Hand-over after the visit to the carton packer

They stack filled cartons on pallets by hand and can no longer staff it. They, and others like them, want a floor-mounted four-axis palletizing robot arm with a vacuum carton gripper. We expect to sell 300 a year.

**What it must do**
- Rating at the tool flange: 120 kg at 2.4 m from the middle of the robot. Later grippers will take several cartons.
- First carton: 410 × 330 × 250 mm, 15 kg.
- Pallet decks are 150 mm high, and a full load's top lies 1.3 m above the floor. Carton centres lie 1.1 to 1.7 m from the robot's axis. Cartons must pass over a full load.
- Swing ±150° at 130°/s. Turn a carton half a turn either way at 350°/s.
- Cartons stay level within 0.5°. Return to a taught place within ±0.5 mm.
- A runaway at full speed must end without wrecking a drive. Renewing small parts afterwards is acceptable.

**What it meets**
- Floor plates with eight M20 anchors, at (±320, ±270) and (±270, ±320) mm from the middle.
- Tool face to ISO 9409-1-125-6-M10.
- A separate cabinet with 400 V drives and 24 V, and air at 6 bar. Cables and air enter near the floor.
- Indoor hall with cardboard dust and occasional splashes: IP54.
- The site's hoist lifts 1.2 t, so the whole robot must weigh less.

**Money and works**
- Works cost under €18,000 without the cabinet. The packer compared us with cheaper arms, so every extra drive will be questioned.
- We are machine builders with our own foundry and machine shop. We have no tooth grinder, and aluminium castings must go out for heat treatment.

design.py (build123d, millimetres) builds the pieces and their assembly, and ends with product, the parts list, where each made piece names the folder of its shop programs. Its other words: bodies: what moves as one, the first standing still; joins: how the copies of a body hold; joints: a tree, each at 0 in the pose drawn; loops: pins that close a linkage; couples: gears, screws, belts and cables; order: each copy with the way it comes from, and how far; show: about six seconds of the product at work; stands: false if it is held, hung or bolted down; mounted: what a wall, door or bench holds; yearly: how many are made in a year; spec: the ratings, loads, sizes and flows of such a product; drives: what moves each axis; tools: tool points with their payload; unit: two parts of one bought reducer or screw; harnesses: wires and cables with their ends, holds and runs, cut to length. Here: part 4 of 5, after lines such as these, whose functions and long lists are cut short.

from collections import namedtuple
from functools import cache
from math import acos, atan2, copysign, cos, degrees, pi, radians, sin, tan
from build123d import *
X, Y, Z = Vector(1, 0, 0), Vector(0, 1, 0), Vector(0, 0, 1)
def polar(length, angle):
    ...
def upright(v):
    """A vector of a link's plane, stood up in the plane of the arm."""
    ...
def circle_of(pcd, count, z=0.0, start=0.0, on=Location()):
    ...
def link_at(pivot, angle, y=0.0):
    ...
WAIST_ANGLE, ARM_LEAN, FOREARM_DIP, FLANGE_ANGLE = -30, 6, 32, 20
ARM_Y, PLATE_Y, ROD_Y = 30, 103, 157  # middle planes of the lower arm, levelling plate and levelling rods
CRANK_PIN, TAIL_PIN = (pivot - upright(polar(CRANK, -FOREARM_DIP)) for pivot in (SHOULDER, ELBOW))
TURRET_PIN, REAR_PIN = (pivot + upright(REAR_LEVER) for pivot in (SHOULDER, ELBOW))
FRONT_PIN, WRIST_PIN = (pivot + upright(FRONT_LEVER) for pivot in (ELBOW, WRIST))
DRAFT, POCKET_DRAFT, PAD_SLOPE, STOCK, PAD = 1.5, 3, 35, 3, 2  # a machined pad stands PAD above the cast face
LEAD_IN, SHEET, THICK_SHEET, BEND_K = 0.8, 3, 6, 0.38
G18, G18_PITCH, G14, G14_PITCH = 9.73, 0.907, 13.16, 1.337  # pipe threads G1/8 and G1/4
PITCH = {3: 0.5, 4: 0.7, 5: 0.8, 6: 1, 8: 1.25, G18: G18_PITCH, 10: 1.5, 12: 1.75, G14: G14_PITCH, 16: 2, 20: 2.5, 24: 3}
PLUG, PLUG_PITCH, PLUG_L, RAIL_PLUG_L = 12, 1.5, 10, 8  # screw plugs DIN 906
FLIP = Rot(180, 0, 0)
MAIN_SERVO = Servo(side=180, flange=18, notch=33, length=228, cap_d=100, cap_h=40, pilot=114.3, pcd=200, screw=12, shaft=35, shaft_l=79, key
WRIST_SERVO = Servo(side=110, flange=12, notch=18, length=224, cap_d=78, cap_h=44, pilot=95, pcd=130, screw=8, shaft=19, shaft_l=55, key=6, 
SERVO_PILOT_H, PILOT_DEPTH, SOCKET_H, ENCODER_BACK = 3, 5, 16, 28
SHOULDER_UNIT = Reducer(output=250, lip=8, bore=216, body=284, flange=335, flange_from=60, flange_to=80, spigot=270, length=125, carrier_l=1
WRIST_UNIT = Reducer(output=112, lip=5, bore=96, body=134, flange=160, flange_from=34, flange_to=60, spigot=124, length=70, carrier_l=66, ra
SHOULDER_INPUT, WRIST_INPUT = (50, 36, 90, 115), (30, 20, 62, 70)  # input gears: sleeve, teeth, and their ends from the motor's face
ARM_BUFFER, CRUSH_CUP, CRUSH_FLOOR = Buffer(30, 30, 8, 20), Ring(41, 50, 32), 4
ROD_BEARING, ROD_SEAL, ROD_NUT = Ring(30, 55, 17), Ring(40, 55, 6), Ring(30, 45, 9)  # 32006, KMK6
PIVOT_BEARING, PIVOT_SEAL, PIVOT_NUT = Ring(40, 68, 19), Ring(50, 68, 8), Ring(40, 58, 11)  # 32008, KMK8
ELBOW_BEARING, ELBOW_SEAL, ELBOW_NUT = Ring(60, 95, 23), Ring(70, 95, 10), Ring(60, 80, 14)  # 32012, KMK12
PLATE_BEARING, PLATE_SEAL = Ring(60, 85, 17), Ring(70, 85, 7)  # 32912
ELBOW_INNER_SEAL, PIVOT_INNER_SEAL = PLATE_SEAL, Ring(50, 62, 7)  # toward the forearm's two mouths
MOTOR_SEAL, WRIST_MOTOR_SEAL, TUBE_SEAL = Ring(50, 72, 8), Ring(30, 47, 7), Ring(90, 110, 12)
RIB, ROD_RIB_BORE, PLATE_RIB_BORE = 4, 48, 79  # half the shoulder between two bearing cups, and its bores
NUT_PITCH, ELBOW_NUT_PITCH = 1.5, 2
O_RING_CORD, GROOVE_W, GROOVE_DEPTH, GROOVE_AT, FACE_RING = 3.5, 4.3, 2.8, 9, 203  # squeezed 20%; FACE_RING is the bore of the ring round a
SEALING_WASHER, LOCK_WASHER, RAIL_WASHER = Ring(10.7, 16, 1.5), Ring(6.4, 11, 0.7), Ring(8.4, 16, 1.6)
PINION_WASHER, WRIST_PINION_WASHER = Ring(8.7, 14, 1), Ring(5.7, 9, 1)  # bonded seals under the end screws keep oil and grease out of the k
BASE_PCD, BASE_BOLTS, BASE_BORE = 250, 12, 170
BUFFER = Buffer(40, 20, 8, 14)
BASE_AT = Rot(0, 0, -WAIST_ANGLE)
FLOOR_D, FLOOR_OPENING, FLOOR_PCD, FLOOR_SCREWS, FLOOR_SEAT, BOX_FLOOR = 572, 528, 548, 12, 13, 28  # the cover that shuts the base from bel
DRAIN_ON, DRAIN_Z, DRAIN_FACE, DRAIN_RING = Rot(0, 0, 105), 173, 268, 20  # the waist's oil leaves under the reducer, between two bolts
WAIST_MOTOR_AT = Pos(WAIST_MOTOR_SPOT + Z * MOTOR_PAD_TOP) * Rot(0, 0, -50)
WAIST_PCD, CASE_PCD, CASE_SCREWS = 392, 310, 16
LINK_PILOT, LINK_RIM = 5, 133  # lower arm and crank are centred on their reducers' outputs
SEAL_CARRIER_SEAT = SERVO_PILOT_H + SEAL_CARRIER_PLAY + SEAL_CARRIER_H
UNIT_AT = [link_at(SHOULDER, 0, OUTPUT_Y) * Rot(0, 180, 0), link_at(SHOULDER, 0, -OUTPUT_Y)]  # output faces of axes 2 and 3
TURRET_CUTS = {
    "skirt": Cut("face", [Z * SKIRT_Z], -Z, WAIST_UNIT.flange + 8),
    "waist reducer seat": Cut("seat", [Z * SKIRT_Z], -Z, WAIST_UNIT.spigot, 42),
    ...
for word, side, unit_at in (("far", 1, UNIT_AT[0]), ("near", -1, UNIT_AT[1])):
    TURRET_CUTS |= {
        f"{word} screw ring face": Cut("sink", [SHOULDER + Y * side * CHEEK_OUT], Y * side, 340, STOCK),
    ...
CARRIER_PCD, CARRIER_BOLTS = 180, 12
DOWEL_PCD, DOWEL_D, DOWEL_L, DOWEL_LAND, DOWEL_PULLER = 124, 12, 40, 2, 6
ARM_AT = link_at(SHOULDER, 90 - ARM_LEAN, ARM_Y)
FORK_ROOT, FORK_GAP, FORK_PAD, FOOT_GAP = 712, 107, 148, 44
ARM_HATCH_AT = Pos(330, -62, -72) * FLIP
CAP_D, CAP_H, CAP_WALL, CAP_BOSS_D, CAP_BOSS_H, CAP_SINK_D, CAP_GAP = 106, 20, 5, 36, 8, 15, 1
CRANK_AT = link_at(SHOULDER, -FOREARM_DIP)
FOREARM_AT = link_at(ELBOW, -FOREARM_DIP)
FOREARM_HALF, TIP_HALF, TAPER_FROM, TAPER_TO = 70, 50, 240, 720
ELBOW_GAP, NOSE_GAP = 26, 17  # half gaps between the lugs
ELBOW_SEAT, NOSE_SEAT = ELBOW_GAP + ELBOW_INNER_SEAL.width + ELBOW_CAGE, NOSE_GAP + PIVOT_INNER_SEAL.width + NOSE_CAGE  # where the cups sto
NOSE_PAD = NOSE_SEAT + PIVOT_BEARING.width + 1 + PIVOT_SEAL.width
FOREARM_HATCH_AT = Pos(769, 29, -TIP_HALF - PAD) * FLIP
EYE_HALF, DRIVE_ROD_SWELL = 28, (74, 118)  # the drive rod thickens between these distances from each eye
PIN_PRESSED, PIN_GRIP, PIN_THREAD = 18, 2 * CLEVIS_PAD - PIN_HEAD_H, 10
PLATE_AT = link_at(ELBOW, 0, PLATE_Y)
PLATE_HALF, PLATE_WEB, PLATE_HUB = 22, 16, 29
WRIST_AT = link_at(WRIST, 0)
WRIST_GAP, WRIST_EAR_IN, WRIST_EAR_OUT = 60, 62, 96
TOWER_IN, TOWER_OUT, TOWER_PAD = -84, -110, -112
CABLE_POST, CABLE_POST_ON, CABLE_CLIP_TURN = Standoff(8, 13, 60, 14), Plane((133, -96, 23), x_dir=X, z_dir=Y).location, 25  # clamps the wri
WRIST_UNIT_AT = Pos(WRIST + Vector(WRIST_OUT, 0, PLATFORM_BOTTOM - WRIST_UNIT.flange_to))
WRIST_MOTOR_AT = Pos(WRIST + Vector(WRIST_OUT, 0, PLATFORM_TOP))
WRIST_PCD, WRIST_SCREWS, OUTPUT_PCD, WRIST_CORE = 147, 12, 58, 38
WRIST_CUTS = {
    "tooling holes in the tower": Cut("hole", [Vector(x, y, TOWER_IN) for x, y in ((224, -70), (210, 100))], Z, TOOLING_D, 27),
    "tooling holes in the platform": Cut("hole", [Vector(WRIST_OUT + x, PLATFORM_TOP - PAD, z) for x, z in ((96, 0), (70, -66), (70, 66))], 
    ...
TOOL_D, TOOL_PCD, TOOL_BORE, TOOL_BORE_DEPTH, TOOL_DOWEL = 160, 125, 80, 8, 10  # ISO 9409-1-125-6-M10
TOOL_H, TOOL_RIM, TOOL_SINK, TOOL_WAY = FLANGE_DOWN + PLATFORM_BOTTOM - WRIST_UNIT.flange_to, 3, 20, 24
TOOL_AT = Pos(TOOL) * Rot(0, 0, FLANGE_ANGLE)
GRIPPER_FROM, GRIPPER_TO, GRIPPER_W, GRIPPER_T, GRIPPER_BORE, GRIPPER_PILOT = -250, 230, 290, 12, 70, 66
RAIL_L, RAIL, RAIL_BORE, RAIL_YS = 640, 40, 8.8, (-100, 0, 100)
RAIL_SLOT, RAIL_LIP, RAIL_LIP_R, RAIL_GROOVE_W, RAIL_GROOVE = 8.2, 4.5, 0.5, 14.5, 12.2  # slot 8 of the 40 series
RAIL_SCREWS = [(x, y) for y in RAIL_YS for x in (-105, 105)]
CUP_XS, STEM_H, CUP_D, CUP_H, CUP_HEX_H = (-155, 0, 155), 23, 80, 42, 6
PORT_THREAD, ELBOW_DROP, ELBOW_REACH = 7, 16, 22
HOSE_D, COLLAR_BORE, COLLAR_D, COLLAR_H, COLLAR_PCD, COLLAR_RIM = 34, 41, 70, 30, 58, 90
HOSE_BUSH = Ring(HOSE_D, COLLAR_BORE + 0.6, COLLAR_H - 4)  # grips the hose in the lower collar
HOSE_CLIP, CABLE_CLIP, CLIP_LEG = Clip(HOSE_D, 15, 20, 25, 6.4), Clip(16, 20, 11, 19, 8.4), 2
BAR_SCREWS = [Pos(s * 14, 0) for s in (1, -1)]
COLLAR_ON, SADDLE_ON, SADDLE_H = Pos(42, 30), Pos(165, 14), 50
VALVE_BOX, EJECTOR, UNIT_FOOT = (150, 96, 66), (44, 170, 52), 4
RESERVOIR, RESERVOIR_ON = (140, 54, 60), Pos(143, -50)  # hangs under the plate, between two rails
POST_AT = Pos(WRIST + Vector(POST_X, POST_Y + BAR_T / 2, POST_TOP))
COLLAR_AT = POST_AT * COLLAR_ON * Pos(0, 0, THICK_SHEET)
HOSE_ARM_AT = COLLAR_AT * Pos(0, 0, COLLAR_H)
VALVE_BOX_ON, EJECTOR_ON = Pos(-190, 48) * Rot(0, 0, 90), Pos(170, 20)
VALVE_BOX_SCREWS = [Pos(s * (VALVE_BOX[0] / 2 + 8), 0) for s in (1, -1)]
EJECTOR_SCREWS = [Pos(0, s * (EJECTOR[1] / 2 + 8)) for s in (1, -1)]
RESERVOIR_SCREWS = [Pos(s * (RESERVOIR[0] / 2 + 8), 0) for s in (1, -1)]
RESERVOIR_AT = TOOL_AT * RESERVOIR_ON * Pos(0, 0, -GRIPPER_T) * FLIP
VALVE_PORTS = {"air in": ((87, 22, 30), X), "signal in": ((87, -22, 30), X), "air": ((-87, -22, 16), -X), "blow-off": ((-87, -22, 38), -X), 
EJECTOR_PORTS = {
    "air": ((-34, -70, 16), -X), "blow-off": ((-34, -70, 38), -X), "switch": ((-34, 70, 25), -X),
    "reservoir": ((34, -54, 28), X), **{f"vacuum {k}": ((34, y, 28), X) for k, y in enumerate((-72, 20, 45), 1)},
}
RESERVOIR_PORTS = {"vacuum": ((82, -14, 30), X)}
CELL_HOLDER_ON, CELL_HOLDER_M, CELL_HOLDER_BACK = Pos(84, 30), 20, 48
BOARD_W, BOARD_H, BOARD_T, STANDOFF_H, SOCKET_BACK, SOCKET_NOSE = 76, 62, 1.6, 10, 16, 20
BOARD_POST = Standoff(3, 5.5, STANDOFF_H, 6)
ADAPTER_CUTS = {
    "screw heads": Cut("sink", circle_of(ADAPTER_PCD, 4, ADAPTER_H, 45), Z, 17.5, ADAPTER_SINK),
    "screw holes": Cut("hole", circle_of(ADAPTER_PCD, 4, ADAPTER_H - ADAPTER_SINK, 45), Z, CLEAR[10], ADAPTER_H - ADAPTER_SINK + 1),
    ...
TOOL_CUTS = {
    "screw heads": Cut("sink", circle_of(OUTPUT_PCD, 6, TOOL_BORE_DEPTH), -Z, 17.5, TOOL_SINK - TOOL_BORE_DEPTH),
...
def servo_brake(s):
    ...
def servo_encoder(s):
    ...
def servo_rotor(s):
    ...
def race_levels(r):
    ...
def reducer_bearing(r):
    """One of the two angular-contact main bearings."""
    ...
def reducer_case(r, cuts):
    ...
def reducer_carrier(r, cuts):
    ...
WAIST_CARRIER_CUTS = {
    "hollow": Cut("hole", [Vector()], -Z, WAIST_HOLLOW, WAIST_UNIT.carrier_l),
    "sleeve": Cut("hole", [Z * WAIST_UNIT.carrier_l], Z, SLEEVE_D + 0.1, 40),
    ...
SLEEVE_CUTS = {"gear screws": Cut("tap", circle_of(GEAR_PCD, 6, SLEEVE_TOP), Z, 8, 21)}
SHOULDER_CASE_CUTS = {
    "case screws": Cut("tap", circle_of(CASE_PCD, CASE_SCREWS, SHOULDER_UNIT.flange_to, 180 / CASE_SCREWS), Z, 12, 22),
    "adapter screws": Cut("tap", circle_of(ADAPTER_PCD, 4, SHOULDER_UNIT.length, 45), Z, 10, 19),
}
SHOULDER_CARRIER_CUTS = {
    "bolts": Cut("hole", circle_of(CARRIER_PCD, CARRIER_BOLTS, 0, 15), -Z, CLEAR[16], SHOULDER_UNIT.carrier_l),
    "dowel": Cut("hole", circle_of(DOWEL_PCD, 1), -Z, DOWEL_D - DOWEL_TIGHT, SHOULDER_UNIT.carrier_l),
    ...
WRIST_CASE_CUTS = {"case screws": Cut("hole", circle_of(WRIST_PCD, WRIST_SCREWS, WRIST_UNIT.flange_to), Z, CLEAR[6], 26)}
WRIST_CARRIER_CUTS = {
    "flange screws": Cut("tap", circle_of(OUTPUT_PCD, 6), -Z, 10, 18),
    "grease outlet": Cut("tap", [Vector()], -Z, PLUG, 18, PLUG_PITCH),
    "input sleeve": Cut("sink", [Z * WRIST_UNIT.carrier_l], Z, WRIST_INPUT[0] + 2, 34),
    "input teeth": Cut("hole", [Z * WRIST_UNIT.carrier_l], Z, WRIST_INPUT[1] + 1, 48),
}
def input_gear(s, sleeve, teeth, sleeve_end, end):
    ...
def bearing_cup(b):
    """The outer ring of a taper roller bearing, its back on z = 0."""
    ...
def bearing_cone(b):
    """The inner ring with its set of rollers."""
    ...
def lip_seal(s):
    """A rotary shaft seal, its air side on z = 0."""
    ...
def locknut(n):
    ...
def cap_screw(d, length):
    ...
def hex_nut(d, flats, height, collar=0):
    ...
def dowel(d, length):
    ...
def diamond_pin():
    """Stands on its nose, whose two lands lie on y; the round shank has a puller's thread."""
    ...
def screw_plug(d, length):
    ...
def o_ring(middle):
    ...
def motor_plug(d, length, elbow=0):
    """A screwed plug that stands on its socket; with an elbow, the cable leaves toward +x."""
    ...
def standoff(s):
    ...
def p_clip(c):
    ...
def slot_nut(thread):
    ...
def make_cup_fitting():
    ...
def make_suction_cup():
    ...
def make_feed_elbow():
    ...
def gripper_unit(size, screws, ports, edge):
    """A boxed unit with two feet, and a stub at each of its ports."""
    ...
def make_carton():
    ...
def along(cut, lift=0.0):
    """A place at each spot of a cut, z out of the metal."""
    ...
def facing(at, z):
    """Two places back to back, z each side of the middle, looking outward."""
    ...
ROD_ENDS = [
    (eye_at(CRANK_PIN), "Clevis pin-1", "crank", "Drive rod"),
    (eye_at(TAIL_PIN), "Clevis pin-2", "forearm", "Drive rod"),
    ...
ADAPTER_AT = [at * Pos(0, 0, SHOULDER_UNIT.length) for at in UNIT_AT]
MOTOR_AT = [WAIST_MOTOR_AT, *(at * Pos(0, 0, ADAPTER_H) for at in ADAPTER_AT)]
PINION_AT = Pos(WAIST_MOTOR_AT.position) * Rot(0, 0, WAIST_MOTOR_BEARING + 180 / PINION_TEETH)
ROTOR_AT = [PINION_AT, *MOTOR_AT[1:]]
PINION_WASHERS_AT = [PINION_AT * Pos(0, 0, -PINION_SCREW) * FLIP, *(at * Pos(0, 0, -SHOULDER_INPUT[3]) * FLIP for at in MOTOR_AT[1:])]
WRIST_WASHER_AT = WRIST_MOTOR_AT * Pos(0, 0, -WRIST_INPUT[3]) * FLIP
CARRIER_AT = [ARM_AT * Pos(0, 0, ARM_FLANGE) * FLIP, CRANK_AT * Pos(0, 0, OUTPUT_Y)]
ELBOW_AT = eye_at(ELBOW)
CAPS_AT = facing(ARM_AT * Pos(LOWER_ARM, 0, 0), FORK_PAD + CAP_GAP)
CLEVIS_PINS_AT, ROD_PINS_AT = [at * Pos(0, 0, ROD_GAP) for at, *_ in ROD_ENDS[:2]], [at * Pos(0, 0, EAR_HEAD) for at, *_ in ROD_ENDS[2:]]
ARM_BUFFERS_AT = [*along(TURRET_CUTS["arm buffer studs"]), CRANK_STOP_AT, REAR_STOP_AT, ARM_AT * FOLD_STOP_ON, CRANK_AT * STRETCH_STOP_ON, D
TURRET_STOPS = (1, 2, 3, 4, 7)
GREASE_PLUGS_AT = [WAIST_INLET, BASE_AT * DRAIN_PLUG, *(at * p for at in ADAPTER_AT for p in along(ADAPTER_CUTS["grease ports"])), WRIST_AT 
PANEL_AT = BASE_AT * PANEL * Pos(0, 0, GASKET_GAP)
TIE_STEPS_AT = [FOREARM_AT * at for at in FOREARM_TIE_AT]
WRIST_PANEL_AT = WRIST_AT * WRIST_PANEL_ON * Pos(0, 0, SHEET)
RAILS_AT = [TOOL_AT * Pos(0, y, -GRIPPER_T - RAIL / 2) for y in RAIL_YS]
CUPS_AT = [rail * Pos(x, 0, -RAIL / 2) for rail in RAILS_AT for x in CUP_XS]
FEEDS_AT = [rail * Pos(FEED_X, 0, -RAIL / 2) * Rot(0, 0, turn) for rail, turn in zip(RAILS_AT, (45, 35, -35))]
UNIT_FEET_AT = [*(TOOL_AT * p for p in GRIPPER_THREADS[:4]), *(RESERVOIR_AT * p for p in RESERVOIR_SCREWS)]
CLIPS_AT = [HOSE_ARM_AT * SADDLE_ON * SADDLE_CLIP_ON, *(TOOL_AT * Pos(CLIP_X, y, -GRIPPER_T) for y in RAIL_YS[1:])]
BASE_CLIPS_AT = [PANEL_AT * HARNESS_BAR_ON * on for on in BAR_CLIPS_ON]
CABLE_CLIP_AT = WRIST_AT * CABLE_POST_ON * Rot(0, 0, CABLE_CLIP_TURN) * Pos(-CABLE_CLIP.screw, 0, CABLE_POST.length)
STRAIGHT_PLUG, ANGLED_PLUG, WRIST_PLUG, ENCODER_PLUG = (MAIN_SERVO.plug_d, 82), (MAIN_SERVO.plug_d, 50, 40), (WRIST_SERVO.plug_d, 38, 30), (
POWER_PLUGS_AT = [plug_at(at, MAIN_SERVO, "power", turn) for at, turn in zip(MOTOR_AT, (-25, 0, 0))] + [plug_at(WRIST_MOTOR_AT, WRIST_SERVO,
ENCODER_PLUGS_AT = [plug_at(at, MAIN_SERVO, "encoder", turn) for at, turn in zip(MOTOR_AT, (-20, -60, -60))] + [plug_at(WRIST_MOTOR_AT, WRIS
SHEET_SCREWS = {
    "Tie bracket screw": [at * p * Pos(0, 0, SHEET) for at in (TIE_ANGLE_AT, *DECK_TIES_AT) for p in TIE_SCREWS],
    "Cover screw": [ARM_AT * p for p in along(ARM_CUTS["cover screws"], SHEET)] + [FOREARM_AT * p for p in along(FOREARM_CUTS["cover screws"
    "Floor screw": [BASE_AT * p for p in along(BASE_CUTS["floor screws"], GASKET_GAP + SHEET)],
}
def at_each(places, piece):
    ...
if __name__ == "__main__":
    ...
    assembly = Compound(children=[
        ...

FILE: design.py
        PINION_AT * make_waist_pinion(),  # Waist pinion-1
        WAIST_MOTOR_AT * Pos(0, 0, -SEAL_CARRIER_SEAT) * make_seal_carrier(),  # Seal carrier-1
        WAIST_MOTOR_AT * Pos(0, 0, GROOVE_AT - SEAL_CARRIER_SEAT) * o_ring(MAIN_SERVO.pilot - GROOVE_DEPTH),  # Pilot O-ring-1
        *at_each([at * Pos(0, 0, -PILOT_DEPTH - drop) * FLIP for at, drop in zip(MOTOR_AT, (0, 1, 1))], lip_seal(MOTOR_SEAL)),  # Motor seal
        *at_each(MOTOR_AT, servo_case(MAIN_SERVO)),  # Main motor case
        *at_each(MOTOR_AT, servo_stator(MAIN_SERVO)),  # Main motor stator
        *at_each(ROTOR_AT, servo_rotor(MAIN_SERVO)),  # Main motor rotor
        *at_each(MOTOR_AT, servo_brake(MAIN_SERVO)),  # Main motor brake
        *at_each(MOTOR_AT, servo_encoder(MAIN_SERVO)),  # Main motor encoder
        *at_each(PINION_WASHERS_AT, washer(PINION_WASHER)),  # Pinion sealing washer
        PINION_WASHERS_AT[0] * Pos(0, 0, PINION_WASHER.width) * cap_screw(8, 25),  # Waist pinion screw-1
        *at_each([at * Pos(0, 0, PINION_WASHER.width) for at in PINION_WASHERS_AT[1:]], cap_screw(8, 50)),  # Pinion screw
        *at_each([at * Pos(p) for at in MOTOR_AT for p in circle_of(MAIN_SERVO.pcd, 4, MAIN_SERVO.flange, 45)], cap_screw(12, 35)),  # Motor screw
        POWER_PLUGS_AT[0] * motor_plug(*ANGLED_PLUG),  # Angled power plug-1
        *at_each(POWER_PLUGS_AT[1:3], motor_plug(*STRAIGHT_PLUG)),  # Straight power plug
        POWER_PLUGS_AT[3] * motor_plug(*WRIST_PLUG),  # Wrist power plug-1
        *at_each(ENCODER_PLUGS_AT, motor_plug(*ENCODER_PLUG)),  # Encoder plug
        *at_each(GREASE_PLUGS_AT, screw_plug(PLUG, PLUG_L)),  # Grease plug

        *at_each(UNIT_AT, reducer_case(SHOULDER_UNIT, SHOULDER_CASE_CUTS)),  # Shoulder reducer case
        *at_each(CARRIER_AT, reducer_carrier(SHOULDER_UNIT, SHOULDER_CARRIER_CUTS)),  # Shoulder reducer carrier
        *at_each([at * Pos(0, 0, z) for at in UNIT_AT for z in race_levels(SHOULDER_UNIT)], reducer_bearing(SHOULDER_UNIT)),  # Shoulder main bearing
        *at_each(MOTOR_AT[1:], input_gear(MAIN_SERVO, *SHOULDER_INPUT)),  # Shoulder input gear
        *at_each([p for word in ("far", "near") for p in along(TURRET_CUTS[f"{word} case screws"])], cap_screw(12, 80)),  # Cheek screw
        *at_each([at * Pos(p) for at in CARRIER_AT for p in circle_of(CARRIER_PCD, CARRIER_BOLTS, SHOULDER_UNIT.carrier_l, 15)], cap_screw(16, 130)),  # Carrier bolt
        *at_each([at * Pos(DOWEL_PCD / 2, 0, 1 - DOWEL_L / 2) for at in CARRIER_AT], diamond_pin()),  # Carrier dowel
        *at_each(ADAPTER_AT, make_shoulder_adapter()),  # Shoulder adapter
        *at_each([at * p for at in ADAPTER_AT for p in along(ADAPTER_CUTS["screw holes"])], washer(SEALING_WASHER)),  # Sealing washer
        *at_each([at * p for at in ADAPTER_AT for p in along(ADAPTER_CUTS["screw holes"], SEALING_WASHER.width)], cap_screw(10, 40)),  # Adapter screw
        *at_each([at * Pos(0, 0, z + GROOVE_AT) for z in (SHOULDER_UNIT.flange_to, SHOULDER_UNIT.length) for at in UNIT_AT], o_ring(SHOULDER_UNIT.spigot - GROOVE_DEPTH)),  # O-ring
        *at_each([at * Pos(0, 0, GROOVE_DEPTH / 2) for at in UNIT_AT], o_ring(FACE_RING + O_RING_CORD)),  # Carrier O-ring

        ARM_AT * make_lower_arm(),  # Lower arm-1
        ARM_AT * ARM_HATCH_AT * make_arm_cover(),  # Arm cover-1
        CRANK_AT * make_crank(),  # Crank-1

        FOREARM_AT * make_forearm(),  # Forearm-1
        FOREARM_AT * FOREARM_HATCH_AT * make_forearm_cover(),  # Forearm cover-1
        *at_each(SHEET_SCREWS["Cover screw"], cap_screw(6, 12)),  # Cover screw
        *at_each(facing(FOREARM_AT, ELBOW_SEAT), bearing_cup(ELBOW_BEARING)),  # Elbow bearing cup
        *at_each(facing(FOREARM_AT, ELBOW_SEAT), bearing_cone(ELBOW_BEARING)),  # Elbow bearing cone
        *at_each([p * FLIP for p in facing(FOREARM_AT, FOREARM_HALF + PAD)], lip_seal(ELBOW_SEAL)),  # Elbow seal
        *at_each(facing(FOREARM_AT, ELBOW_GAP), lip_seal(ELBOW_INNER_SEAL)),  # Elbow inner seal
        ELBOW_AT * Pos(0, 0, ELBOW_SHOULDER) * make_elbow_shaft(),  # Elbow shaft-1
        ELBOW_AT * Pos(0, 0, -ELBOW_SEAT) * make_elbow_sleeve(),  # Elbow sleeve-1
        ELBOW_AT * FLIP * Pos(0, 0, ELBOW_SHOULDER) * make_elbow_spacer(),  # Elbow spacer-1
        PLATE_AT * Pos(0, 0, -RIB) * make_plate_setting_ring(),  # Plate setting ring-1
        PLATE_AT * FLIP * Pos(0, 0, PLATE_CONES) * make_ear_spacer(),  # Ear spacer-1
        ELBOW_AT * FLIP * Pos(0, 0, FORK_PAD + ARM_Y) * locknut(ELBOW_NUT),  # Elbow ring nut-1
        *at_each(CAPS_AT, make_elbow_cap()),  # Elbow cap
        *at_each([p * Pos(0, 0, CAP_H) for p in CAPS_AT], cap_screw(8, 16)),  # Cap screw
        PLATE_AT * make_levelling_plate(),  # Levelling plate-1
        *at_each(facing(PLATE_AT, RIB), bearing_cup(PLATE_BEARING)),  # Plate bearing cup
        *at_each(facing(PLATE_AT, RIB), bearing_cone(PLATE_BEARING)),  # Plate bearing cone
        *at_each([p * FLIP for p in facing(PLATE_AT, PLATE_HUB)], lip_seal(PLATE_SEAL)),  # Plate seal

        link_at(CRANK_PIN, 90 - ARM_LEAN) * make_drive_rod(),  # Drive rod-1
        link_at(TURRET_PIN, 90 - ARM_LEAN, ROD_Y) * make_lower_levelling_rod(),  # Lower levelling rod-1
        link_at(FRONT_PIN, -FOREARM_DIP, ROD_Y) * make_upper_levelling_rod(),  # Upper levelling rod-1
        *at_each([p for at, *_ in ROD_ENDS for p in facing(at, RIB)], bearing_cup(ROD_BEARING)),  # Rod bearing cup
        *at_each([p for at, *_ in ROD_ENDS for p in facing(at, RIB)], bearing_cone(ROD_BEARING)),  # Rod bearing cone
        *at_each([p * FLIP for at, *_ in ROD_ENDS for p in facing(at, EYE_HALF)], lip_seal(ROD_SEAL)),  # Rod seal
        *at_each([p for at, *_ in ROD_ENDS for p in facing(at, RIB + ROD_BEARING.width)], make_pin_spacer()),  # Pin spacer
        *at_each([at * Pos(0, 0, -RIB) for at, *_ in ROD_ENDS], make_pin_setting_ring()),  # Pin setting ring
        *at_each(CLEVIS_PINS_AT, make_clevis_pin()),  # Clevis pin
        *at_each(ROD_PINS_AT, make_rod_pin()),  # Rod pin
        *at_each([at * Pos(0, 0, -grip) * FLIP for pins, grip in ((CLEVIS_PINS_AT, CLEVIS_PIN.grip), (ROD_PINS_AT, PIN_GRIP)) for at in pins], locknut(ROD_NUT)),  # Rod locknut

        WRIST_AT * make_wrist_body(),  # Wrist body-1
        WRIST_AT * Pos(0, 0, WRIST_GAP) * make_wrist_shaft(),  # Wrist shaft-1
        *at_each(facing(WRIST_AT, NOSE_SEAT), bearing_cup(PIVOT_BEARING)),  # Pivot bearing cup
        *at_each(facing(WRIST_AT, NOSE_SEAT), bearing_cone(PIVOT_BEARING)),  # Pivot bearing cone
        *at_each([p * FLIP for p in facing(WRIST_AT, NOSE_PAD)], lip_seal(PIVOT_SEAL)),  # Pivot seal
        *at_each(facing(WRIST_AT, NOSE_GAP), lip_seal(PIVOT_INNER_SEAL)),  # Pivot inner seal
        WRIST_AT * Pos(0, 0, TOWER_PAD) * FLIP * locknut(PIVOT_NUT),  # Pivot locknut-1
        WRIST_AT * Pos(0, 0, -NOSE_SEAT) * make_wrist_sleeve(),  # Wrist sleeve-1
        *at_each(facing(WRIST_AT, NOSE_SEAT + PIVOT_BEARING.width), make_wrist_spacer()),  # Wrist spacer
        WRIST_MOTOR_AT * servo_case(WRIST_SERVO),  # Wrist motor case-1
        WRIST_MOTOR_AT * servo_stator(WRIST_SERVO),  # Wrist motor stator-1
        WRIST_MOTOR_AT * servo_rotor(WRIST_SERVO),  # Wrist motor rotor-1
        WRIST_MOTOR_AT * servo_brake(WRIST_SERVO),  # Wrist motor brake-1
        WRIST_MOTOR_AT * servo_encoder(WRIST_SERVO),  # Wrist motor encoder-1
        WRIST_MOTOR_AT * Pos(0, 0, -PILOT_DEPTH - 1) * FLIP * lip_seal(WRIST_MOTOR_SEAL),  # Wrist motor seal-1
        *at_each([WRIST_AT * p for p in along(WRIST_CUTS["motor screws"], WRIST_SERVO.flange)], cap_screw(8, 25)),  # Wrist motor screw
        WRIST_MOTOR_AT * input_gear(WRIST_SERVO, *WRIST_INPUT),  # Wrist input gear-1
        WRIST_WASHER_AT * washer(WRIST_PINION_WASHER),  # Wrist sealing washer-1
        WRIST_WASHER_AT * Pos(0, 0, WRIST_PINION_WASHER.width) * cap_screw(5, 25),  # Wrist pinion screw-1
        WRIST_UNIT_AT * reducer_case(WRIST_UNIT, WRIST_CASE_CUTS),  # Wrist reducer case-1
        WRIST_UNIT_AT * Pos(0, 0, groove_level(WRIST_UNIT)) * o_ring(WRIST_UNIT.spigot - GROOVE_DEPTH),  # Wrist O-ring-1
        TOOL_AT * Pos(0, 0, TOOL_H) * reducer_carrier(WRIST_UNIT, WRIST_CARRIER_CUTS),  # Wrist reducer carrier-1
        *at_each([WRIST_UNIT_AT * Pos(0, 0, z) for z in race_levels(WRIST_UNIT)], reducer_bearing(WRIST_UNIT)),  # Wrist main bearing
        *at_each([WRIST_AT * p for p in along(WRIST_CUTS["case screws"], WRIST_UNIT.flange_to - WRIST_UNIT.flange_from)], cap_screw(6, 40)),  # Wrist case screw
        TOOL_AT * make_tool_flange(),  # Tool flange-1
        *at_each([TOOL_AT * p for p in along(TOOL_CUTS["screw holes"])], cap_screw(10, 30)),  # Flange screw
        WRIST_AT * CABLE_POST_ON * standoff(CABLE_POST),  # Cable post-1
        CABLE_CLIP_AT * p_clip(CABLE_CLIP),  # Cable clip-1
        CABLE_CLIP_AT * Pos(CABLE_CLIP.screw, 0, CLIP_LEG) * cap_screw(8, 12),  # Cable clip screw-1

        WRIST_PANEL_AT * make_wrist_panel(),  # Wrist panel-1
        *at_each([WRIST_AT * p for p in along(WRIST_CUTS["panel screws"], 2 * SHEET)], cap_screw(6, 16)),  # Wrist panel screw
        POST_AT * make_hose_post(),  # Hose post-1
        *at_each([POST_AT * p for p in along(POST_CUTS["post screws"])], cap_screw(8, 30)),  # Post screw
        POST_AT * make_hose_shelf(),  # Hose shelf-1
        HOSE_ARM_AT * SADDLE_ON * make_hose_saddle(),  # Hose saddle-1
        *at_each([at * p * Pos(0, 0, THICK_SHEET) for at in (POST_AT, HOSE_ARM_AT * SADDLE_ON) for p in BAR_SCREWS], cap_screw(6, 16)),  # Strap screw
        *at_each([COLLAR_AT, HOSE_ARM_AT * Pos(0, 0, THICK_SHEET)], make_hose_collar()),  # Hose collar
        COLLAR_AT * Pos(0, 0, (COLLAR_H - HOSE_BUSH.width) / 2) * washer(HOSE_BUSH),  # Hose bush-1
        HOSE_ARM_AT * make_hose_arm(),  # Hose arm-1
        *at_each([COLLAR_AT * Pos(p) for p in circle_of(COLLAR_PCD, 2, 2 * COLLAR_H + THICK_SHEET)], cap_screw(6, 80)),  # Collar screw
        *at_each([COLLAR_AT * Pos(p) * FLIP for p in circle_of(COLLAR_PCD, 2, -THICK_SHEET)], hex_nut(6, 10, 5.2, 1.8)),  # Collar nut
        *at_each(CLIPS_AT + BASE_CLIPS_AT, p_clip(HOSE_CLIP)),  # Hose clip
        *at_each([at * Pos(HOSE_CLIP.screw, 0, CLIP_LEG) for at in CLIPS_AT + BASE_CLIPS_AT], cap_screw(6, 12)),  # Clip screw
        *at_each([at * Pos(HOSE_CLIP.screw, 0, -RAIL_LIP) for at in CLIPS_AT[1:]], slot_nut(6)),  # Clip nut

        TOOL_AT * make_gripper_plate(),  # Gripper plate-1
        TOOL_AT * make_centring_ring(),  # Centring ring-1
        TOOL_AT * Pos(TOOL_PCD / 2, 0, -10) * dowel(TOOL_DOWEL, 20),  # Tool dowel-1
        *at_each([TOOL_AT * p for p in along(TOOL_CUTS["gripper screws"], GRIPPER_T)], cap_screw(10, 25)),  # Gripper screw
        *at_each(RAILS_AT, make_vacuum_rail()),  # Vacuum rail
        *at_each([TOOL_AT * Pos(p) for p in RAIL_SCREWS], washer(RAIL_WASHER)),  # Rail washer
        *at_each([TOOL_AT * Pos(*p, RAIL_WASHER.width) for p in RAIL_SCREWS], cap_screw(8, 25)),  # Rail screw
        *at_each([TOOL_AT * Pos(x, y, -GRIPPER_T - RAIL_LIP) for x, y in RAIL_SCREWS], slot_nut(8)),  # Rail nut
        *at_each([rail * p for word in ("front", "rear") for p in along(RAIL_CUTS[f"{word} plug"]) for rail in RAILS_AT], screw_plug(G18, RAIL_PLUG_L)),  # Rail plug
        *at_each(CUPS_AT, make_cup_fitting()),  # Cup fitting
        *at_each(CUPS_AT, make_suction_cup()),  # Suction cup
        *at_each(FEEDS_AT, make_feed_elbow()),  # Feed elbow
        TOOL_AT * VALVE_BOX_ON * gripper_unit(VALVE_BOX, VALVE_BOX_SCREWS, VALVE_PORTS, 16),  # Valve box-1
        TOOL_AT * EJECTOR_ON * gripper_unit(EJECTOR, EJECTOR_SCREWS, EJECTOR_PORTS, 6),  # Ejector-1
        RESERVOIR_AT * gripper_unit(RESERVOIR, RESERVOIR_SCREWS, RESERVOIR_PORTS, 5),  # Vacuum reservoir-1
        *at_each([at * Pos(0, 0, UNIT_FOOT) for at in UNIT_FEET_AT], cap_screw(6, 12)),  # Equipment screw
        TOOL_AT * Pos(0, 0, -GRIPPER_T - RAIL - STEM_H - CUP_H) * make_carton(),  # Carton-1
    ])


# ---- Parts list
ORANGE, BLACKENED = "#dc5a2a paint", "blackened steel"
# The ductile iron is EN-GJS-500-7, which yields at 320 MPa
IRON, ALLOY, C45, ACETAL, SHEET_STEEL, ALUMINIUM = "ductile iron", "alloy steel 42CrMo4", "steel C45", "acetal (POM)", "mild steel S235", "aluminium 6061-T6"


def copies(piece, first, last=None):
    """Piece-1 to Piece-first, or Piece-first to Piece-last."""
    return [f"{piece}-{k}" for k in (range(first, last + 1) if last else range(1, first + 1))]


def thread(male, d, pitch, z0, z1):
    return {"male": male, "d": d, "pitch": pitch, "from": [0, 0, z0], "to": [0, 0, z1]}


def tapped(cuts):
    return [{"male": False, "d": c.d, "pitch": c.pitch or PITCH[c.d], "from": p, "to": p - c.out * c.depth} for c in cuts.values() if c.kind == "tap" for p in c.spots]


def bought(name, finish, grams, *threads, material="steel", **more):
    return {"bought": name, "finish": finish, "material": material, "grams": grams, **({"threads": threads} if threads else {}), **more}


def standoff_threads(s):
    return thread(True, s.thread, PITCH[s.thread], -1.5 * PITCH[s.thread], -s.stud), thread(False, s.thread, PITCH[s.thread], s.length, s.length - s.stud)


def servo_pieces(word, s, name, grams):
    threads = {"case": tapped(servo_sockets(s)), "rotor": tapped(servo_shaft_end(s))}
    finishes = {"case": "black paint", "stator": "copper", "rotor": "steel", "brake": "zinc steel", "encoder": "grey plastic"}
    return {f"{word} motor {part}": bought(name, finish, g, *threads.get(part, [])) for (part, finish), g in zip(finishes.items(), grams)}


MADE = {
    (IRON, ORANGE): ["Base", "Turret", "Lower arm", "Crank", "Forearm", "Drive rod", "Lower levelling rod", "Upper levelling rod", "Levelling plate"],
    ("aluminium A356", ORANGE): ["Wrist body"],  # heat-treated to T6 before it is machined
    ("aluminium 1050-H14", ORANGE): ["Crush cup"],
    (ALLOY, ORANGE): ["Rod pin", "Clevis pin", "Wrist shaft", "Stop pin"],
    (ALLOY, BLACKENED): ["Elbow shaft"],
    (ALLOY, "ground steel"): ["Waist pinion", "Centre gear"],
    ("bearing steel 100Cr6", "ground steel"): list(SPACERS),
    (C45, ORANGE): ["Shoulder adapter"],
    (C45, BLACKENED): ["Seal carrier", "Gear hub", "Tool flange"],
    (ALUMINIUM, ORANGE): ["Elbow cap", "Hose collar", "Hose post", "Hose saddle"],
    (ALUMINIUM, "anodised aluminium"): ["Cable tube", "Cable gland", "Gripper plate", "Centring ring", "Harness bar"],
    ("aluminium 6063-T6", "anodised aluminium"): ["Vacuum rail"],
    (SHEET_STEEL, ORANGE): ["Arm cover", "Forearm cover", "Hose shelf", "Hose arm"],
    (SHEET_STEEL, "black paint"): ["Wrist panel"],
    (SHEET_STEEL, "zinc steel"): ["Connector plate", "Floor cover", "Tie angle", "Tie step", "Tie bridge"],
    ("rubber NBR", "black rubber"): ["Plate gasket", "Floor gasket"],
    (ACETAL, "white plastic"): ["Floor liner"],
    ("FR4", "green"): ["Encoder board"],
}
SCREWS = {
    "Base bolt": "M16x55", "Carrier bolt": "M16x130", "Waist case screw": "M12x50", "Cheek screw": "M12x80", "Motor screw": "M12x35", "Adapter screw": "M10x40", "Flange screw": "M10x30", "Gripper screw": "M10x25",
    "Gear screw": "M8x100", "Pinion screw": "M8x50", "Waist pinion screw": "M8x25", "Cap screw": "M8x16", "Wrist motor screw": "M8x25", "Rail screw": "M8x25", "Tube screw": "M6x20", "Wrist case screw": "M6x40",
    "Post screw": "M8x30", "Cable clip screw": "M8x12", "Harness bar screw": "M6x16", "Strap screw": "M6x16", "Collar screw": "M6x80", "Equipment screw": "M6x12", "Wrist panel screw": "M6x16", "Connector plate screw": "M6x20", "Clip screw": "M6x12", "Gland screw": "M6x16", "Stop pin screw": "M10x60",
    "Earth stud": "M6x16", "Bonding screw": "M6x10", "Wrist pinion screw": "M5x25", "Socket screw": "M4x10", "Board screw": "M3x6", **dict.fromkeys(SHEET_SCREWS, "M6x12"),
}
PAINTED_SCREWS = ("Cheek screw", "Waist case screw", "Cap screw", "Wrist case screw", "Post screw", "Strap screw", "Collar screw")  # bought black, and sprayed over on the robot
WAIST_REDUCER = "hollow cycloidal reducer size 320C, 35.6 to 1, 3136 N m, with main bearings and output seal"
SHOULDER_REDUCER = "cycloidal reducer size 500, 159 to 1, 4900 N m, with main bearings for 11000 N m of tilt, output seal and input gear"
WRIST_REDUCER = "cycloidal reducer size 42, 61 to 1, 412 N m, with main bearings, output seal and input gear"
CUP = "bellows suction cup 80 mm, 1.5 folds, NBR, on a long G1/4 stem with a flow valve that shuts if the cup is uncovered, 170 N at -0.6 bar"
BEARINGS = {"Rod": (ROD_BEARING, 32006, 56, 114), "Pivot": (PIVOT_BEARING, 32008, 90, 180), "Elbow": (ELBOW_BEARING, 32012, 200, 390), "Plate": (PLATE_BEARING, 32912, 100, 190)}
SEALS = {"Rod": ROD_SEAL, "Pivot": PIVOT_SEAL, "Elbow": ELBOW_SEAL, "Plate": PLATE_SEAL, "Elbow inner": ELBOW_INNER_SEAL, "Pivot inner": PIVOT_INNER_SEAL, "Motor": MOTOR_SEAL, "Wrist motor": WRIST_MOTOR_SEAL, "Tube": TUBE_SEAL}
PIECES = {
    **{name: {"folder": name.lower().replace(" ", "_"), "material": material, "finish": finish} for (material, finish), names in MADE.items() for name in names},
    **{name: {"bought": f"ISO4762 {size}", "finish": ORANGE if name in PAINTED_SCREWS else BLACKENED} for name, size in SCREWS.items()},
    **servo_pieces("Main", MAIN_SERVO, "AC servo motor 180 frame, 400 V 4.5 kW 16.5 A, 28.6 N m (71 peak), to 4500 rpm, with 24 V 55 N m brake and 17-bit absolute encoder", (7500, 9500, 5500, 3200, 300)),
    **servo_pieces("Wrist", WRIST_SERVO, "AC servo motor 110 frame, 400 V 1.2 kW 3 A, 4 N m (12 peak), to 4500 rpm, with 24 V 8 N m brake and 17-bit absolute encoder", (2000, 2600, 1400, 800, 200)),
    "Waist reducer case": bought(WAIST_REDUCER, ORANGE, 30000),
    "Waist reducer carrier": bought(WAIST_REDUCER, "steel", 42000, *tapped(WAIST_CARRIER_CUTS)),
    "Waist main bearing": bought(WAIST_REDUCER, "ground steel", 2200),
    "Waist input bearing": bought(WAIST_REDUCER, "ground steel", 950),
    "Waist input sleeve": bought(WAIST_REDUCER, "ground steel", 3500, *tapped(SLEEVE_CUTS)),
    "Shoulder reducer case": bought(SHOULDER_REDUCER, ORANGE, 25000, *tapped(SHOULDER_CASE_CUTS)),
    "Shoulder reducer carrier": bought(SHOULDER_REDUCER, "steel", 25000),
    "Shoulder main bearing": bought(SHOULDER_REDUCER, "ground steel", 1100),
    "Shoulder input gear": bought(SHOULDER_REDUCER, "ground steel", 900),
    "Wrist reducer case": bought(WRIST_REDUCER, ORANGE, 3000),
    "Wrist reducer carrier": bought(WRIST_REDUCER, "steel", 2900, *tapped(WRIST_CARRIER_CUTS)),
    "Wrist main bearing": bought(WRIST_REDUCER, "ground steel", 130),
    "Wrist input gear": bought(WRIST_REDUCER, "ground steel", 200),
    **{f"{word} bearing {part}": bought(f"taper roller bearing {code}, {b.bore} x {b.od} x {b.width}", "ground steel", g, material="bearing steel 100Cr6") for word, (b, code, *grams) in BEARINGS.items() for part, g in zip(("cup", "cone"), grams)},
    **{f"Gear bearing {part} ring": bought("deep-groove ball bearing 6821, 105 x 130 x 13, open, 19.8 kN", "ground steel", g, material="bearing steel 100Cr6") for part, g in (("inner", 190), ("outer", 140))},
    **{f"{word} seal": bought(f"rotary shaft seal {s.bore} x {s.od} x {s.width}, type A, nbr", "black rubber", round((s.od**2 - s.bore**2) * s.width / 600), material="rubber") for word, s in SEALS.items()},
    "Rod locknut": bought("shaft nut with locking screw KMK6, M30x1.5", BLACKENED, 43, thread(False, 30, NUT_PITCH, 0, ROD_NUT.width)),
    "Pivot locknut": bought("shaft nut with locking screw KMK8, M40x1.5", BLACKENED, 85, thread(False, 40, NUT_PITCH, 0, PIVOT_NUT.width)),
    "Elbow ring nut": bought("shaft nut with locking screw KMK12, M60x2", BLACKENED, 190, thread(False, 60, ELBOW_NUT_PITCH, 0, ELBOW_NUT.width)),
    "Forearm tie screw": {"bought": "ISO10642 M6x16", "finish": BLACKENED},
    "Earth nut": {"bought": "ISO4032 M6"},
    "Earth lock washer": bought("serrated lock washer DIN6798 A 6.4", "zinc steel", 0.3),
    "Rail washer": {"bought": "ISO7089 M8"},
    "Tie step nut": {"bought": "CLINCH M6"},
    "Sealing washer": bought("bonded seal M10, 10.7 x 16 x 1.5, steel and nbr", "zinc steel", 1),
    "Pinion sealing washer": bought("bonded seal M8, 8.7 x 14 x 1, steel and nbr", "zinc steel", 0.6),
    "Wrist sealing washer": bought("bonded seal M5, 5.7 x 9 x 1, steel and nbr", "zinc steel", 0.2),
    "Cheek grommet": bought("flanged cable bush 58 x 48 x 24", "black rubber", 25, material="rubber EPDM"),
    "Gland insert": bought("slit multi-hole cable gland insert 62 x 30, one hole for each cable", "black rubber", 80, material="rubber NBR"),
    "Hose bush": bought("slit conduit bush 34 x 41 x 26", "black rubber", 14, material="rubber EPDM"),
    "Collar nut": {"bought": "ISO7040 M6"},
    "Carrier dowel": bought("diamond locating pin 12 x 40, hardened, shank m6, nose f6, with M6 pull thread", "ground steel", 25),
    "Tool dowel": {"bought": "ISO2338 10x20"},
    **{f"{word}O-ring": {"bought": f"ORING {bore}x{O_RING_CORD}"} for word, bore in (("", 264), ("Carrier ", FACE_RING), ("Waist ", 353), ("Tube ", 94), ("Pilot ", 108), ("Wrist ", 118), ("Drain ", DRAIN_RING))},
    "Grease plug": bought("taper screw plug DIN906 M12x1.5, steel, hexagon socket 6", BLACKENED, 7, thread(True, PLUG, PLUG_PITCH, 0, -PLUG_L)),
    "Rail plug": bought("taper screw plug DIN906 R1/8, steel", BLACKENED, 4, thread(True, G18, G18_PITCH, 0, -RAIL_PLUG_L)),
    "Eye bolt": bought("eye bolt DIN580 M20, 1200 kg, steel C15E, zinc-plated", "zinc steel", 419, thread(True, 20, PITCH[20], -30, 0)),
    "Buffer": bought("polyurethane stop buffer 40 x 20, 90 Shore A, stud M8", "black rubber", 55, thread(True, 8, PITCH[8], 0, -BUFFER.stud_l), material="polyurethane on steel"),
    "Arm buffer": bought("polyurethane stop buffer 30 x 30, 90 Shore A, stud M8", "#b8481f plastic", 42, thread(True, 8, PITCH[8], 0, -ARM_BUFFER.stud_l), material="polyurethane on steel"),
    "Standoff": bought("male-female hexagon standoff M3 x 10 + 6, 5.5 across flats, brass", "brass", 2.23, *standoff_threads(BOARD_POST), material="brass"),
    "Cable post": bought("male-female hexagon standoff M8 x 60 + 14, 13 across flats, steel", BLACKENED, 69, *standoff_threads(CABLE_POST)),

    "Cable clip": bought("P-clip 16 mm, band 20 wide, rubber-lined steel, M8", BLACKENED, 16),
    "Power socket": bought("heavy-duty modular panel socket, size 24B, with six modules of crimp contacts: four of 4 x 40 A 830 V, one of 6 x 16 A 500 V, one of 12 x 10 A 250 V", "grey paint", 340, material="aluminium"),
    "Signal socket": bought("M23 panel socket, 12 poles, M25x1.5", "nickel", 60, thread(True, 25, 1.5, 0, -SOCKET_BACK), material="brass"),
    "Tool socket": bought("M12 panel socket, 4 poles, 4 A, M16x1.5", "nickel", 22, thread(True, 16, 1.5, 0, -SOCKET_BACK), material="brass"),
    "Air union": bought("push-in bulkhead union, 8 mm tube, M16x1.5, 10 bar", "nickel", 30, thread(True, 16, 1.5, 0, -SOCKET_BACK), material="brass"),
    "Signal socket nut": bought("hex lock nut M25x1.5, 30 across flats, 3.5 high", "nickel", 8, thread(False, 25, 1.5, 0, 3.5), material="brass"),
    "Cell holder": bought("sealed panel battery holder AA, M20x1.5, with screw cap and lithium cell ER14505 3.6 V", "black plastic", 38, thread(True, CELL_HOLDER_M, 1.5, 0, -SOCKET_BACK), material="PA6"),
    "Cell holder nut": bought("hex lock nut M20x1.5, 24 across flats, 3 high", "nickel", 5, thread(False, CELL_HOLDER_M, 1.5, 0, 3), material="brass"),
    "Bulkhead nut": bought("hex lock nut M16x1.5, 19 across flats, 2.8 high", "nickel", 3, thread(False, 16, 1.5, 0, 2.8), material="brass"),
    "Straight power plug": bought("motor power plug M40, 6 poles, straight", "black paint", 210, thread(True, STRAIGHT_PLUG[0] - 8, 1, 0, -8), material="zinc"),
    "Angled power plug": bought("motor power plug M40, 6 poles, swivel elbow", "dark grey paint", 230, thread(True, ANGLED_PLUG[0] - 8, 1, 0, -8), material="zinc"),
    "Wrist power plug": bought("motor power plug M23, 6 poles, swivel elbow", "nickel", 90, thread(True, WRIST_PLUG[0] - 8, 1, 0, -8), material="zinc"),
    "Encoder plug": bought("encoder plug M12, 8 poles, screened, swivel elbow", "dark grey paint", 35, thread(True, 12, 1, 0, -8), material="zinc"),
    "Hose clip": bought("P-clip 34 mm, band 15 wide, rubber-lined steel, M6", BLACKENED, 23),
    "Rail nut": bought("T-slot nut for profile, slot 8, M8, steel", "zinc steel", 13, thread(False, 8, PITCH[8], 1.2, -6.4)),
    "Clip nut": bought("T-slot nut for profile, slot 8, M6, steel", "zinc steel", 14, thread(False, 6, PITCH[6], 1.2, -6.4)),
    "Cup fitting": bought(CUP, "nickel", 48, thread(True, G14, G14_PITCH, 0, PORT_THREAD), material="brass"),
    "Suction cup": bought(CUP, "black rubber", 32, material="rubber NBR"),
    "Feed elbow": bought("push-in swivel elbow G1/4, 8 mm tube", "black plastic", 24, thread(True, G14, G14_PITCH, 0, PORT_THREAD), material="brass"),
    "Valve box": bought("boxed pneumatic solenoid valve 5/2, spring return, suction at rest and blow-off when energised, 24 V DC 3 W, with sensor input, IP65", "#a9adc0 paint", 650, material="aluminium"),
    "Ejector": bought("multi-stage vacuum ejector, 6 bar, -0.85 bar, with non-return valve, separate blow-off port, silencer and 24 V vacuum switch", "dark grey paint", 600, material="aluminium"),
    "Vacuum reservoir": bought("vacuum reservoir 0.4 l, with push-in port for 8 mm tube", "dark grey paint", 280, material="aluminium"),
    "Carton": bought("filled carton 410 x 330 x 250", "#c99a45 paint", 15000, material="card", prop=True),
}


# ---- What moves as one
def motor(word, k):
    return [f"{word} motor {part}-{k}" for part in ("case", "stator", "brake", "encoder")]


def end_stop(*numbers):
    return [f"{piece}-{k}" for k in numbers for piece in ("Crush cup", "Arm buffer")]


DECK_SCREWS = copies("Tie bracket screw", 3, 8)
IN_FOREARM = [name for word in ("Elbow", "Pivot") for piece in ("bearing cup", "seal", "inner seal") for name in copies(f"{word} {piece}", 2)]
BODIES = {
    "base": ["Base-1"],
    "turret": [
        "Turret-1", "Gear bearing outer ring-1", "Waist reducer case-1", *copies("Waist main bearing", 2), *copies("Waist case screw", CASE_SCREWS), "Tube seal-1", "Stop pin-1", "Stop pin screw-1", *copies("Eye bolt", 2), *end_stop(*TURRET_STOPS),
        "Seal carrier-1", *copies("Motor seal", 3), *motor("Main", 1), *motor("Main", 2), *motor("Main", 3), *copies("Motor screw", 12), "Angled power plug-1", *copies("Straight power plug", 2),
        *copies("Encoder plug", 3), "Grease plug-1", *copies("Grease plug", 3, 6), *copies("Shoulder reducer case", 2), *copies("Shoulder main bearing", 4), *copies("Cheek screw", 2 * CASE_SCREWS),
        *copies("Shoulder adapter", 2), *copies("Adapter screw", 8), *copies("Sealing washer", 8), *copies("O-ring", 4), "Waist O-ring-1", "Pilot O-ring-1",
        "Cable gland-1", "Gland insert-1", *copies("Gland screw", 4), *copies("Cheek grommet", 2), *copies("Tie bridge", 3), *DECK_SCREWS,
    ],
    "centre gear": ["Centre gear-1", "Gear hub-1", "Gear bearing inner ring-1", "Waist input sleeve-1", *copies("Gear screw", 6)],
    "waist rotor": ["Main motor rotor-1", "Waist pinion-1", "Pinion sealing washer-1", "Waist pinion screw-1"],
    "shoulder rotor": ["Main motor rotor-2", "Shoulder input gear-1", "Pinion sealing washer-2", "Pinion screw-1"],
    "crank rotor": ["Main motor rotor-3", "Shoulder input gear-2", "Pinion sealing washer-3", "Pinion screw-2"],
    "lower arm": [
        "Lower arm-1", "Shoulder reducer carrier-1", "Carrier O-ring-1", *copies("Carrier bolt", CARRIER_BOLTS), "Carrier dowel-1", "Arm cover-1", *copies("Cover screw", 4), "Tie angle-1", *copies("Tie bracket screw", 2), "Earth lock washer-2", "Bonding screw-1",
        *end_stop(5), "Elbow shaft-1", "Elbow sleeve-1", "Elbow spacer-1", "Plate setting ring-1", "Ear spacer-1", "Elbow ring nut-1",
        *(name for piece in ("Elbow bearing cone", "Plate bearing cone", "Elbow cap", "Cap screw") for name in copies(piece, 2)),
    ],
    "crank": ["Crank-1", "Shoulder reducer carrier-2", "Carrier O-ring-2", *copies("Carrier bolt", CARRIER_BOLTS + 1, 2 * CARRIER_BOLTS), "Carrier dowel-2", *end_stop(6)],
    "forearm": [
        "Forearm-1", "Forearm cover-1", *copies("Cover screw", 5, 6), *copies("Tie step", 2), *copies("Tie step nut", 4), *copies("Forearm tie screw", 4), "Earth lock washer-3", "Bonding screw-2",
        *IN_FOREARM,
    ],
    "levelling plate": ["Levelling plate-1", *copies("Plate bearing cup", 2), *copies("Plate seal", 2)],
    "drive rod": ["Drive rod-1"],
    "lower levelling rod": ["Lower levelling rod-1"],
    "upper levelling rod": ["Upper levelling rod-1"],
    "wrist": [
        "Wrist body-1", "Wrist shaft-1", *copies("Wrist spacer", 2), "Wrist sleeve-1", *copies("Pivot bearing cone", 2), "Pivot locknut-1", *motor("Wrist", 1), "Wrist motor seal-1", *copies("Wrist motor screw", 4),
        "Wrist power plug-1", "Encoder plug-4", "Grease plug-7", "Wrist reducer case-1", "Wrist O-ring-1", *copies("Wrist main bearing", 2), *copies("Wrist case screw", WRIST_SCREWS),
        "Cable post-1", "Cable clip-1", "Cable clip screw-1", "Tie bridge-4", "Wrist panel-1", *copies("Wrist panel screw", 2), "Tool socket-2", "Air union-2", *copies("Bulkhead nut", 3, 4),
        "Hose post-1", *copies("Post screw", 4), *copies("Hose collar", 2), "Hose bush-1", "Hose arm-1", *copies("Collar screw", 2), *copies("Collar nut", 2), "Hose shelf-1", "Hose saddle-1", *copies("Strap screw", 4), "Hose clip-1", "Clip screw-1",
    ],
    "wrist rotor": ["Wrist motor rotor-1", "Wrist input gear-1", "Wrist sealing washer-1", "Wrist pinion screw-1"],
    "gripper": [
        "Tool flange-1", "Wrist reducer carrier-1", "Grease plug-8", *copies("Flange screw", 6), "Gripper plate-1", "Centring ring-1", "Tool dowel-1", *copies("Gripper screw", 6), *copies("Vacuum rail", 3),
        *copies("Rail screw", 6), *copies("Rail washer", 6), *copies("Rail nut", 6), *copies("Rail plug", 6), *copies("Cup fitting", 9), *copies("Suction cup", 9), *copies("Feed elbow", 3), "Valve box-1", "Ejector-1",
        "Vacuum reservoir-1", *copies("Equipment screw", 6), *copies("Hose clip", 2, 3), *copies("Clip screw", 2, 3), *copies("Clip nut", 2), "Carton-1",
    ],
}
PRESSED = {
    "Turret-1": ["Tube seal-1", *copies("Cheek grommet", 2)],
    **{f"Tie step-{k}": copies("Tie step nut", 2 * k - 1, 2 * k) for k in (1, 2)},
    "Seal carrier-1": ["Motor seal-1"],
    "Gear hub-1": ["Gear bearing inner ring-1"],
    "Shoulder adapter-1": ["Motor seal-2"],
    "Shoulder adapter-2": ["Motor seal-3"],
    "Cable gland-1": ["Gland insert-1"],
    "Hose collar-1": ["Hose bush-1"],
    **{f"Shoulder reducer carrier-{k}": [f"Carrier dowel-{k}"] for k in (1, 2)},
    "Lower arm-1": ["Elbow shaft-1"],
    "Forearm-1": IN_FOREARM,
    "Levelling plate-1": [*copies("Plate bearing cup", 2), *copies("Plate seal", 2)],
    "Wrist body-1": ["Wrist motor seal-1", "Wrist shaft-1"],
    "Tool flange-1": ["Tool dowel-1"],
}
for k, (_, pin, carrier, rod) in enumerate(ROD_ENDS, 1):
    in_eye = [*copies("Rod bearing cup", 2 * k - 1, 2 * k), *copies("Rod seal", 2 * k - 1, 2 * k)]
    BODIES[carrier] += [pin, f"Rod locknut-{k}", f"Pin setting ring-{k}", *copies("Rod bearing cone", 2 * k - 1, 2 * k), *copies("Pin spacer", 2 * k - 1, 2 * k)]
    BODIES[rod.lower()] += in_eye
    PRESSED.setdefault(f"{rod}-1", []).extend(in_eye)
    PRESSED.setdefault(BODIES[carrier][0], []).append(pin)


# ---- Order of assembly
def put(names, way=None, travel=60):
    step = {"put": [names] if isinstance(names, str) else names}
    if isinstance(way, list):
        return step | {"path": way}
    return step if way is None else step | {"from": way, "travel": travel}


def group(name, *steps):
    return {"group": name, "steps": steps}


def bearing(word, k, way):
    return put([f"{word} bearing cup-{k}", f"{word} bearing cone-{k}"], way)


def reducer(word, k=1):
    return [f"{word} reducer case-{k}", f"{word} reducer carrier-{k}", *copies(f"{word} main bearing", 2 * k - 1, 2 * k)]


def way_of(place, direction=Z):
    return (place * Pos(direction)).position - place.position


def stop_steps(*numbers):
    return [put(name, way_of(ARM_BUFFERS_AT[k - 1]), 50) for k in numbers for name in end_stop(k)]


def shoulder_reducer_steps(k, out):
    return [
        group(f"shoulder reducer {k}", put(reducer("Shoulder", k)), put(f"O-ring-{k}", out), put(f"Carrier O-ring-{k}", -out)),
        put(f"@shoulder reducer {k}", [-out * 60, Z * 450]),
        put(copies("Cheek screw", CASE_SCREWS * (k - 1) + 1, CASE_SCREWS * k), out, 100),
    ]


def link_steps(k, link, out):
    """The link is lowered beside its reducer, and pushed onto its output."""
    return [
        put(link, [-out * (LINK_PILOT + 1), upright(polar(480, 70))]),
        put(f"Carrier dowel-{k}", out, 180),
        put(copies("Carrier bolt", CARRIER_BOLTS * (k - 1) + 1, CARRIER_BOLTS * k), out, 190),
    ]


def shoulder_motor_steps(k, out):
    return [
        group(f"adapter {k}", put(f"Shoulder adapter-{k}"), put(f"O-ring-{k + 2}", -out), put(f"Motor seal-{k + 1}", out)),
        put(f"@adapter {k}", out),
        put(copies("Sealing washer", 4 * k - 3, 4 * k), out),
        put(copies("Adapter screw", 4 * k - 3, 4 * k), out),
        group(f"shoulder motor {k}", put([*motor("Main", k + 1), f"Main motor rotor-{k + 1}"]), put(f"Shoulder input gear-{k}", -out, 90), put(f"Pinion sealing washer-{k + 1}", -out), put(f"Pinion screw-{k}", -out)),
        put(f"@shoulder motor {k}", out, 140),
        put(copies("Motor screw", 4 * k + 1, 4 * k + 4), out, 300),
        put(copies("Grease plug", 2 * k + 1, 2 * k + 2), out, 30),
        put([f"Straight power plug-{k}", f"Encoder plug-{k + 1}"], -Z, 30),
    ]


def rod_steps(rod, way, pinned=False):
    ends = [(k, way_of(at)) for k, (at, _, _, name) in enumerate(ROD_ENDS, 1) if name == rod]

    def eye(k, head):
        sides = [(2 * k - 1, head), (2 * k, -head)]
        return [bearing("Rod", *sides[1]), put(f"Pin setting ring-{k}", head), bearing("Rod", *sides[0]), *(put(f"{piece}-{n}", out) for n, out in sides for piece in ("Rod seal", "Pin spacer"))]

    return [
        group(rod.lower(), put(f"{rod}-1"), *(step for end in ends for step in eye(*end))),
        put(f"@{rod.lower()}", way, 250),
        *(put(ROD_ENDS[k - 1][1], head, 130) for k, head in ends if not pinned),
        *(put(f"Rod locknut-{k}", -head, 20) for k, head in ends),
    ]


ARM_UP, FOREARM_ON, FOREARM_UP, PANEL_OUT, RAIL_ON = way_of(ARM_AT, X), way_of(FOREARM_AT, X), way_of(FOREARM_AT, Y), way_of(PANEL_AT), way_of(TOOL_AT, X)
ORDER = [
    put("Base-1"),
    *(group(f"tie step {k}", put(f"Tie step-{k}"), put(copies("Tie step nut", 2 * k - 1, 2 * k), way_of(at))) for k, at in enumerate(TIE_STEPS_AT, 1)),
    put("Buffer-1", way_of(BASE_AT, Y), 25), put("Buffer-2", way_of(BASE_AT, -Y), 25), put("Earth lock washer-4", -Z, 100), put("Bonding screw-3", -Z, 100),
    put("Drain O-ring-1", Z), put("Grease plug-2", way_of(GREASE_PLUGS_AT[1])),
    group("cable tube", put("Cable tube-1"), put("Tube O-ring-1", Z, 270)),
    group(
        "waist reducer", put([*reducer("Waist"), "Waist input bearing-1", "Waist input sleeve-1"]), put("Gear hub-1", Z), put("Centre gear-1", Z), put(copies("Gear screw", 6), Z, 110),
        put(["Gear bearing inner ring-1", "Gear bearing outer ring-1"], Z), put("@cable tube", -Z, 290), put(copies("Tube screw", 4), -Z), put("Waist O-ring-1", Z, 200),
    ),
    group(
        "turret", put("Turret-1"), put("@waist reducer", -Z, 200), put(copies("Waist case screw", CASE_SCREWS), -Z, 120), put("Tube seal-1", Z), put("Stop pin-1", -Z, 90), put("Stop pin screw-1", Z, 80),
        put(copies("Eye bolt", 2), Z), *stop_steps(*TURRET_STOPS), put(copies("Tie bridge", 3), Z), put(DECK_SCREWS, Z), put("Grease plug-1", Z),
        put("Cheek grommet-1", -Y), put("Cheek grommet-2", Y), put("Cable gland-1", Z), put(copies("Gland screw", 4), Z),
    ),
    put("@turret", Z, 150), put(copies("Base bolt", BASE_BOLTS), -Z, 100),
    put(["Floor gasket-1", "Floor liner-1"], -Z), put("Floor cover-1", -Z), put(copies("Floor screw", FLOOR_SCREWS), -Z),
    group("waist pinion", put("Waist pinion-1"), put("Seal carrier-1", Z), put(["Motor seal-1", "Pilot O-ring-1"], Z)),
    group("waist motor", put([*motor("Main", 1), "Main motor rotor-1"]), put("@waist pinion", -Z, 90), put("Pinion sealing washer-1", -Z), put("Waist pinion screw-1", -Z, 100)),
    put("@waist motor", Z, 200), put(copies("Motor screw", 4), Z, 300),
    put(["Angled power plug-1", "Encoder plug-1"], way_of(POWER_PLUGS_AT[0])),
    *shoulder_reducer_steps(1, Y), *shoulder_reducer_steps(2, -Y),
    group("crank", put("Crank-1"), *stop_steps(6)),
    group(
        "lower arm", put("Lower arm-1"), put("Tie angle-1", ARM_UP, 320), put([*copies("Tie bracket screw", 2), "Earth lock washer-2"], ARM_UP, 320), put("Bonding screw-1", ARM_UP, 320),
        *stop_steps(5),
    ),
    *link_steps(2, "@crank", -Y), *link_steps(1, "@lower arm", Y),
    *shoulder_motor_steps(1, Y), *shoulder_motor_steps(2, -Y),
    group("levelling plate", put("Levelling plate-1"), bearing("Plate", 1, -Y), put("Plate setting ring-1", Y), bearing("Plate", 2, Y), put("Plate seal-1", -Y), put("Plate seal-2", Y), put("Ear spacer-1", Y), put("Rod pin-3", -Y, 130)),
    group(
        "forearm", put("Forearm-1"),
        put("@tie step 1", [Y * 46, -FOREARM_ON * 60, -FOREARM_UP * 220]), put("@tie step 2", [Y * 26, -FOREARM_ON * 250 + FOREARM_UP * 22, -FOREARM_ON * 400 + FOREARM_UP * 60, -FOREARM_UP * 220]),
        put(copies("Forearm tie screw", 4), -Y), put("Earth lock washer-3", Y, 110), put("Bonding screw-2", Y, 110),
        *(put([f"Elbow inner seal-{k}", f"Pivot inner seal-{k}"], out) for k, out in ((1, -Y), (2, Y))), put(["Elbow sleeve-1", "Wrist sleeve-1"], Y, 130),
        *(step for k, out in ((1, -Y), (2, Y)) for step in (bearing("Elbow", k, out), put(f"Elbow seal-{k}", out), bearing("Pivot", k, out), put(f"Pivot seal-{k}", out), put(f"Wrist spacer-{k}", out))),
        put("Elbow spacer-1", Y), put("@levelling plate", Y),
    ),
    put("@forearm", ARM_UP, 250),
    put("Elbow shaft-1", -Y, 350), put("Elbow ring nut-1", Y),
    *(put(f"{piece}-{k}", out) for piece in ("Elbow cap", "Cap screw") for k, out in ((1, -Y), (2, Y))),
    *rod_steps("Drive rod", -X),
    group("wrist motor", put([*motor("Wrist", 1), "Wrist motor rotor-1"]), put("Wrist input gear-1", -Z, 70), put("Wrist sealing washer-1", -Z), put("Wrist pinion screw-1", -Z)),
    group("wrist reducer", put(reducer("Wrist")), put("Wrist O-ring-1", Z)),
    group("wrist panel", put("Wrist panel-1"), put(["Tool socket-2", "Air union-2"], X), put(copies("Bulkhead nut", 3, 4), -X, 30)),
    group(
        "wrist", put("Wrist body-1"), put("Wrist motor seal-1", Z), put("@wrist reducer", -Z), put(copies("Wrist case screw", WRIST_SCREWS), -Z, 80),
        put("Tool flange-1", -Z), put(copies("Flange screw", 6), -Z), put("Tool dowel-1", -Z), put("Rod pin-4", -Y, 130), put("Cable post-1", Z),
        put("@wrist motor", [Z * 110, X * 250]), put(copies("Wrist motor screw", 4), Z, 280), put(["Wrist power plug-1", "Encoder plug-4"], -Y),
        *(put(f"Grease plug-{k}", way_of(at)) for k, at in enumerate(GREASE_PLUGS_AT[6:], 7)),
    ),
    put("@wrist", FOREARM_ON, 200), put("Wrist shaft-1", -Y, 230), put("Pivot locknut-1", Y),
    *rod_steps("Upper levelling rod", Y, pinned=True),
    *rod_steps("Lower levelling rod", -X),
    put("Tie bridge-4", Y), put("@wrist panel", X, 120), put(copies("Wrist panel screw", 2), Y),
    group(
        "hose post", put("Hose post-1"), put("Hose shelf-1", Z), put(copies("Strap screw", 2), Z), put("Hose collar-1", Z), put("Hose bush-1", Z), put("Hose arm-1", Z), put("Hose collar-2", Z),
        put(copies("Collar screw", 2), Z, 90), put(copies("Collar nut", 2), -Z, 30), put("Hose saddle-1", -Z), put(copies("Strap screw", 3, 4), Z),
    ),
    put("@hose post", Y), put(copies("Post screw", 4), Y), put("Cable clip-1", Z, 30), put("Cable clip screw-1", Z, 30),
